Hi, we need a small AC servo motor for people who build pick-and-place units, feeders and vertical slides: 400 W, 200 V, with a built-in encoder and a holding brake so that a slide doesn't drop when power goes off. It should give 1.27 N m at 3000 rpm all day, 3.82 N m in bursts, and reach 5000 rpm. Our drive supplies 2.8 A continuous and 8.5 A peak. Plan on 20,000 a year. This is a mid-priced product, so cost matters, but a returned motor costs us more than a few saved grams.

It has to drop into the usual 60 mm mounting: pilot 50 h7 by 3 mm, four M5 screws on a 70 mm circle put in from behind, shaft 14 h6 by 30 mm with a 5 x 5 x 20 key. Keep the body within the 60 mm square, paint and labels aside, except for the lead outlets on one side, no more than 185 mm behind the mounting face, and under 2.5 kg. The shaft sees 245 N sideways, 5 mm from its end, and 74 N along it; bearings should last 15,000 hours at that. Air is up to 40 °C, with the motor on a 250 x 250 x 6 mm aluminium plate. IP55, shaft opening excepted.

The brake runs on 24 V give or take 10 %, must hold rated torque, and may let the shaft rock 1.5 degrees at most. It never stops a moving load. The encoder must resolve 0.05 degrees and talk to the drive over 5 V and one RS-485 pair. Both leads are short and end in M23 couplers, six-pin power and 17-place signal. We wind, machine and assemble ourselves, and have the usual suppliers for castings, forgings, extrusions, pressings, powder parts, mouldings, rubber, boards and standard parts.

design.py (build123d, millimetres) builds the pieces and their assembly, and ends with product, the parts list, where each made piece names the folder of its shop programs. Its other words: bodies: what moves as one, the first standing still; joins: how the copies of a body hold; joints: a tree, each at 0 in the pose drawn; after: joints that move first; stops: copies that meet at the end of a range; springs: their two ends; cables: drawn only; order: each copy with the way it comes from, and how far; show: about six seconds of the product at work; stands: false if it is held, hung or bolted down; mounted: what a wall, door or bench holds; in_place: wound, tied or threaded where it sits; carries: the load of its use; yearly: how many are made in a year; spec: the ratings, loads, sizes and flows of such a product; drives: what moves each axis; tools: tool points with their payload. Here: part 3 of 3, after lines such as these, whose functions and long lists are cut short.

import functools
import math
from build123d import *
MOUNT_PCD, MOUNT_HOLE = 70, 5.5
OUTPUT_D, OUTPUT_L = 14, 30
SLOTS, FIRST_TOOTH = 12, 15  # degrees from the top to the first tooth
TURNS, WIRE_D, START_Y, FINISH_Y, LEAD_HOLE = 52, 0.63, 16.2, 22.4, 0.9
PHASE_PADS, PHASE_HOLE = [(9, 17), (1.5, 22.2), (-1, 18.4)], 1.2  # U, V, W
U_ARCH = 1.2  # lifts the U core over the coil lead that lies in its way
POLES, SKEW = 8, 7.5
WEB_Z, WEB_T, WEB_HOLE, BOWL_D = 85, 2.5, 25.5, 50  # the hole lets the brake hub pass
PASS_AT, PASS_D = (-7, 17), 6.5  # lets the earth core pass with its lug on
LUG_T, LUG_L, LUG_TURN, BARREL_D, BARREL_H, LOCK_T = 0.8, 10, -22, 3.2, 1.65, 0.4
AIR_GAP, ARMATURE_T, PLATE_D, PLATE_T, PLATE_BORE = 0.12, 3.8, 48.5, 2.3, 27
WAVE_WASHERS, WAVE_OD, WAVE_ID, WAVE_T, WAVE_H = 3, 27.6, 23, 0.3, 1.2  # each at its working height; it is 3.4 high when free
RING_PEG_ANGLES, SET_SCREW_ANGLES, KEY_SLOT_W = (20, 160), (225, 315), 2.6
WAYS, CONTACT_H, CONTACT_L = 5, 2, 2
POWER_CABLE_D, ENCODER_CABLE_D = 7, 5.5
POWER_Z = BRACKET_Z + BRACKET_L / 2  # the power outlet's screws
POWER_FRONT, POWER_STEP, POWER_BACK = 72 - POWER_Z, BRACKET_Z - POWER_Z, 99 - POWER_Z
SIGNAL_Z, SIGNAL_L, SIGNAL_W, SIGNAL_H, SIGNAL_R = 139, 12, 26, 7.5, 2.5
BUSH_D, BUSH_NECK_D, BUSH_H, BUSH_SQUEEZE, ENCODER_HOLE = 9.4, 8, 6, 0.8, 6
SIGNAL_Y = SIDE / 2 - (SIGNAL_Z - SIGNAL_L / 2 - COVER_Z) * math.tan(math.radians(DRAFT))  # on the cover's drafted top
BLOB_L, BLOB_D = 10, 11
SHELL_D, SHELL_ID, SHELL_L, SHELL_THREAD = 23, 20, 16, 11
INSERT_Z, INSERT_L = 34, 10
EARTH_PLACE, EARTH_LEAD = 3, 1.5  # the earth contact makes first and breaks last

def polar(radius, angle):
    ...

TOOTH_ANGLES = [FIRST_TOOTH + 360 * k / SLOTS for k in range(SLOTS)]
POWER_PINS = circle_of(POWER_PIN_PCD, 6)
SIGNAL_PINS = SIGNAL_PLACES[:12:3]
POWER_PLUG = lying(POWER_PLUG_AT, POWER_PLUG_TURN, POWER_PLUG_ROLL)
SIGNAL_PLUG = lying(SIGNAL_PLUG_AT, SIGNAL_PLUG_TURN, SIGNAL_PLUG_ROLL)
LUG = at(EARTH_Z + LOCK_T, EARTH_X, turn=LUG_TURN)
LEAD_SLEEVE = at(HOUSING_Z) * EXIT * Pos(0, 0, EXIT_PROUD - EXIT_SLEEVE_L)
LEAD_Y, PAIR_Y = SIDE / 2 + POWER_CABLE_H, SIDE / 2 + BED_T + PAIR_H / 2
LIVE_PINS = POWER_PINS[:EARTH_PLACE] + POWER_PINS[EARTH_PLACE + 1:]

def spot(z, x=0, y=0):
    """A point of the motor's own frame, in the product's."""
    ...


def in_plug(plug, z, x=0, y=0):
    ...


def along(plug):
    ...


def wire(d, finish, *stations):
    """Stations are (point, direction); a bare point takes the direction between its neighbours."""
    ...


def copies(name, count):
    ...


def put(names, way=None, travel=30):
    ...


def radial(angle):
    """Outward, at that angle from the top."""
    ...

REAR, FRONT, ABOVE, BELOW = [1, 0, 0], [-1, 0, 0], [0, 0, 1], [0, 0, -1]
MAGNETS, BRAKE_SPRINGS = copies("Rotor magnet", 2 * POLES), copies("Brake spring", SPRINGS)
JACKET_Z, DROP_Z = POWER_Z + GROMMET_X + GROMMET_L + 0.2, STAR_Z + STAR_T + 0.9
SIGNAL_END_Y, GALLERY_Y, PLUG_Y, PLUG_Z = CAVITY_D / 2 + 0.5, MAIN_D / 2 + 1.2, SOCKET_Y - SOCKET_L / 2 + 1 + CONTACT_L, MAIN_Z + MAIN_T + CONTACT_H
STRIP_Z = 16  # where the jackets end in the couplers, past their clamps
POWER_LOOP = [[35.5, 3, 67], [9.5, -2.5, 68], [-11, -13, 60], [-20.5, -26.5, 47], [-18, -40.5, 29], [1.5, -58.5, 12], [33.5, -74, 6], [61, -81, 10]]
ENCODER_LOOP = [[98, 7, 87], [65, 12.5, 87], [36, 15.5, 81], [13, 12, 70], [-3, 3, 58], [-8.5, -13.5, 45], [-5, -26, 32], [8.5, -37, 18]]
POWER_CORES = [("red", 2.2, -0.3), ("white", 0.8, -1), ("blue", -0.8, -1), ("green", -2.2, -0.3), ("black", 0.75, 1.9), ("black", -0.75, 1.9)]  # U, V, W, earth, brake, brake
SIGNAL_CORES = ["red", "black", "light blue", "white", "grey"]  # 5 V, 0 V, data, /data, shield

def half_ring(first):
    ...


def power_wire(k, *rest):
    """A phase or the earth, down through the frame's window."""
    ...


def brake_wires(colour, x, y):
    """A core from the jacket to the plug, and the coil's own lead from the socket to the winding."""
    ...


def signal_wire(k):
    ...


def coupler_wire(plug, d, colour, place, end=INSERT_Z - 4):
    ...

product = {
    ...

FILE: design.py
    # Rails, all from the drive in its cabinet, which also holds the fuses, the overload trip, the stop circuit and the brake relay:
    # U, V, W: 200 V, 2.8 A rated and 8.5 A peak; power coupler, 0.5 mm2 cores, connection board, coils in star.
    # Earth: power coupler (leading contact and shell), 0.5 mm2 core, lug on a bare seat of the intermediate bracket.
    # Brake: 24 V, 0.3 A; power coupler, two 0.25 mm2 cores, keyed connector under the power outlet, brake coil.
    # Encoder: 5 V, 0.1 A, and one RS-485 pair; encoder coupler, shielded lead, plug on the main board, which feeds emitter and detector.
    "cables": [
        wire(POWER_CABLE_D, "black rubber", (spot(JACKET_Z, 0, LEAD_Y), FRONT), (spot(POWER_Z + POWER_FRONT - BLOB_L, 0, LEAD_Y), FRONT), *POWER_LOOP,
             (in_plug(POWER_PLUG, 2), along(POWER_PLUG)), (in_plug(POWER_PLUG, STRIP_Z), along(POWER_PLUG))),
        wire(ENCODER_CABLE_D, "black rubber", (spot(SIGNAL_Z, 0, SIGNAL_END_Y), ABOVE), (spot(SIGNAL_Z, 0, SIGNAL_Y + BUSH_H - 1), ABOVE), ([122.5, 2, 82.5], [-1, 0.2, 0.25]), *ENCODER_LOOP,
             (in_plug(SIGNAL_PLUG, 2), along(SIGNAL_PLUG)), (in_plug(SIGNAL_PLUG, STRIP_Z), along(SIGNAL_PLUG))),
        power_wire(0, spot(DROP_Z + U_ARCH, *polar(FINISH_Y, 90 + TOOTH_ANGLES[-1])), (spot(DROP_Z, *PHASE_PADS[0]), BELOW)),
        *[power_wire(k, (spot(DROP_Z, *pad), BELOW)) for k, pad in enumerate(PHASE_PADS[1:], 1)],
        power_wire(EARTH_PLACE, spot(DROP_Z + 0.6, -3.4, 21.5), (spot(WEB_Z + WEB_T / 2, *PASS_AT), [1, -0.3, -0.3]), (in_plug(LUG, BARREL_H, 0, LUG_L + 1), list(-LUG.y_axis.direction)),
                   (in_plug(LUG, BARREL_H, 0, LUG_L - 3), list(-LUG.y_axis.direction))),
        *[lead for core in POWER_CORES[EARTH_PLACE + 1:] for lead in brake_wires(*core)],
        *[signal_wire(k) for k in range(WAYS)],
        *[coupler_wire(POWER_PLUG, 1.4 if k < 4 else 1.1, core[0], pin) for k, (core, pin) in enumerate(zip(POWER_CORES, POWER_PINS))],
        *[coupler_wire(SIGNAL_PLUG, 0.8, colour, pin) for colour, pin in zip(SIGNAL_CORES, SIGNAL_PINS)],
        coupler_wire(SIGNAL_PLUG, 0.8, SIGNAL_CORES[-1], polar(SHELL_ID / 2 - 0.4, 45), INSERT_Z - 2),
    ],
    "order": [
        put("Frame-1"),
        {"group": "stator", "steps": [
            *half_ring(0), {"group": "half ring", "steps": half_ring(SLOTS // 2)},
            put("@half ring", radial(270), 10),  # closed round a mandrel, in a clamping band
            put("Connection board-1", REAR, 10)]},
        put("@stator", REAR, 80),  # into the frame at 160 C
        {"put": ["Stator potting-1"], "in_place": "poured"},
        put("Wire sleeve-1", ABOVE, 10),  # the power lead comes now, with clamp, grommet, lug and brake plug on it, and its phases are soldered to the board
        {"group": "flange", "steps": [put("Front bracket-1"), put("O-ring-1", REAR, 10)]},
        put("@flange", FRONT, 10),
        {"group": "bracket", "steps": [put("Intermediate bracket-1"), put("Frame O-ring-1", FRONT, 10), put("O-ring-2", REAR, 10)]},
        put("@bracket", REAR, 10), put(copies("Tie screw", 4), REAR, 90),  # the lug stands out through the web
        put("Earth washer-1", REAR, 10), put("Earth lug-1", REAR, 10), put("Earth screw-1", REAR, 15),
        {"group": "rotor", "steps": [
            put("Shaft-1"), *[put(magnet, radial(360 * k / POLES + k // POLES * SKEW), 10) for k, magnet in enumerate(MAGNETS)],
            {"put": ["Magnet wrap-1"], "in_place": "wound"}, put("Hub key-1", ABOVE, 10), put("Brake hub-1", REAR, 60),
            put(["Front bearing inner-1", "Front bearing outer-1"], FRONT, 50), put("Front circlip-1", FRONT, 35)]},
        put("@rotor", FRONT, 160), put("Bore circlip-1", FRONT, 40),

        {"group": "housing", "steps": [
            put("Brake housing-1"), put("O-ring-3", REAR, 10),
            {"group": "brake", "steps": [
                put("Brake body-1"), put("Brake dowel-1", REAR, 10), put("Brake coil-1", FRONT, 20), {"put": ["Brake potting-1"], "in_place": "poured"},
                put(BRAKE_SPRINGS, FRONT, 20), put(copies("Brake sleeve", 3), FRONT, 10), put("Armature-1", FRONT, 10),
                put("Brake disc-1", FRONT, 10), put("Fixed plate-1", FRONT, 10), put(copies("Plate screw", 3), FRONT, 20)]},
            put("@brake", FRONT, 45), put(copies("Brake screw", 3), REAR, 20),
            put("Lead sleeve-1", along(LEAD_SLEEVE), 10)]},  # over the coil's leads, which are drawn out as the brake goes in and then get their socket
        put("@housing", REAR, 60), put(copies("Housing screw", 4), REAR, 50),  # with 24 V on the coil until the rear bearing is in, so that the hub's lead-in centres the free disc
        put(["Rear bearing inner-1", "Rear bearing outer-1"], REAR, 30), put("Rear circlip-1", REAR, 20), *[put(washer, REAR, 20) for washer in copies("Wave washer", WAVE_WASHERS)],
        put("Encoder base-1", REAR, 20), put(copies("Base screw", 3), REAR, 20),
        {"group": "detector", "steps": [put("Detector board-1"), put("Board stacker-1", REAR, 10)]},
        put("@detector", REAR, 15), put(copies("Detector screw", 2), REAR, 15),
        # The hub is screwed to a master stub, and the track is centred within 0.005 under a microscope before the glue is cured: 1.2 minutes of arc.
        {"group": "code wheel", "steps": [put("Disc hub-1"), put("Code disc-1", FRONT, 10)]},
        put("Encoder shim-1", REAR, 15), put("@code wheel", REAR, 15), *[put(f"Set screw-{k + 1}", radial(a - 90), 5) for k, a in enumerate(SET_SCREW_ANGLES)],
        put("Dust ring-1", REAR, 20),
        {"group": "main board", "steps": [put("Main board-1"), put("Emitter-1", FRONT, 10), put("Board socket-1", FRONT, 10), put("Encoder socket-1", REAR, 10)]},
        put("@main board", REAR, 15), put(copies("Board screw", 2), REAR, 25), put("Encoder plug-1", ABOVE, 20),  # now the disc is turned, on its shim, into line with the magnets
        # The encoder lead is threaded through outlet, grommet and cover before its plug is filled
        put("Encoder cover-1", REAR, 35), put(copies("Cover screw", 4), REAR, 45),
        put("Encoder grommet-1", ABOVE, 10), put("Encoder outlet-1", ABOVE, 15), put(copies("Encoder outlet screw", 2), ABOVE, 15),
        put(["Brake socket-1", "Brake plug-1"], ABOVE, 10), put("Power grommet-1", ABOVE, 10), put("Cable clamp-1", ABOVE, 10),
        put("Power outlet-1", ABOVE, 15), put(copies("Power outlet screw", 2), ABOVE, 15),
        {"put": ["Power sealant-1", "Encoder sealant-1"], "in_place": "poured"},  # the bed is laid before the power outlet goes on
        put(["Rating plate-1", "Label-1"], ABOVE, 10), put("Hot mark-1", radial(270), 10), put("Hot mark-2", radial(90), 10), put("Shaft key-1", ABOVE, 10),
        # Each coupler is built up on its lead
        put(["Power coupler grip-1", "Power coupler shell-1", "Power coupler insert-1", *copies("Power contact", len(LIVE_PINS)), "Earth contact-1"], ABOVE, 40),
        put(["Encoder coupler grip-1", "Encoder coupler shell-1", "Encoder coupler insert-1", *copies("Encoder contact", len(SIGNAL_PINS))], ABOVE, 40),
    ],
    "show": [{"move": {"brake": AIR_GAP}, "seconds": 0.4}, {"move": {"shaft": 90}, "seconds": 0.7}, {"move": {"shaft": -90}, "seconds": 0.9},
             {"move": {"shaft": 1080}, "seconds": 3.4, "steady": True}, {"move": {"brake": 0}, "seconds": 0.6}],
    "carries": [{"on": ["Shaft-1"], "newtons": 245}, {"on": ["Shaft-1"], "newtons": 74, "way": REAR}],
    "stands": False,
    "mounted": ["Front bracket-1"],
    "spec": {
        "grams": 2200, "volts": 200, "watts": 400,
        "ip": 55,  # the shaft opening excepted, as on all such motors without the optional seal; there the bearing's contact seals close the motor
        "mates": [["Front bracket-1", f"PCD {MOUNT_PCD}"]],
        "loads": [{"on": "Shaft-1", "newtons": 245, "way": BELOW, "at": spot(5 - OUTPUT_L)}, {"joint": "shaft", "newton_metres": 3.82}],
    },
}
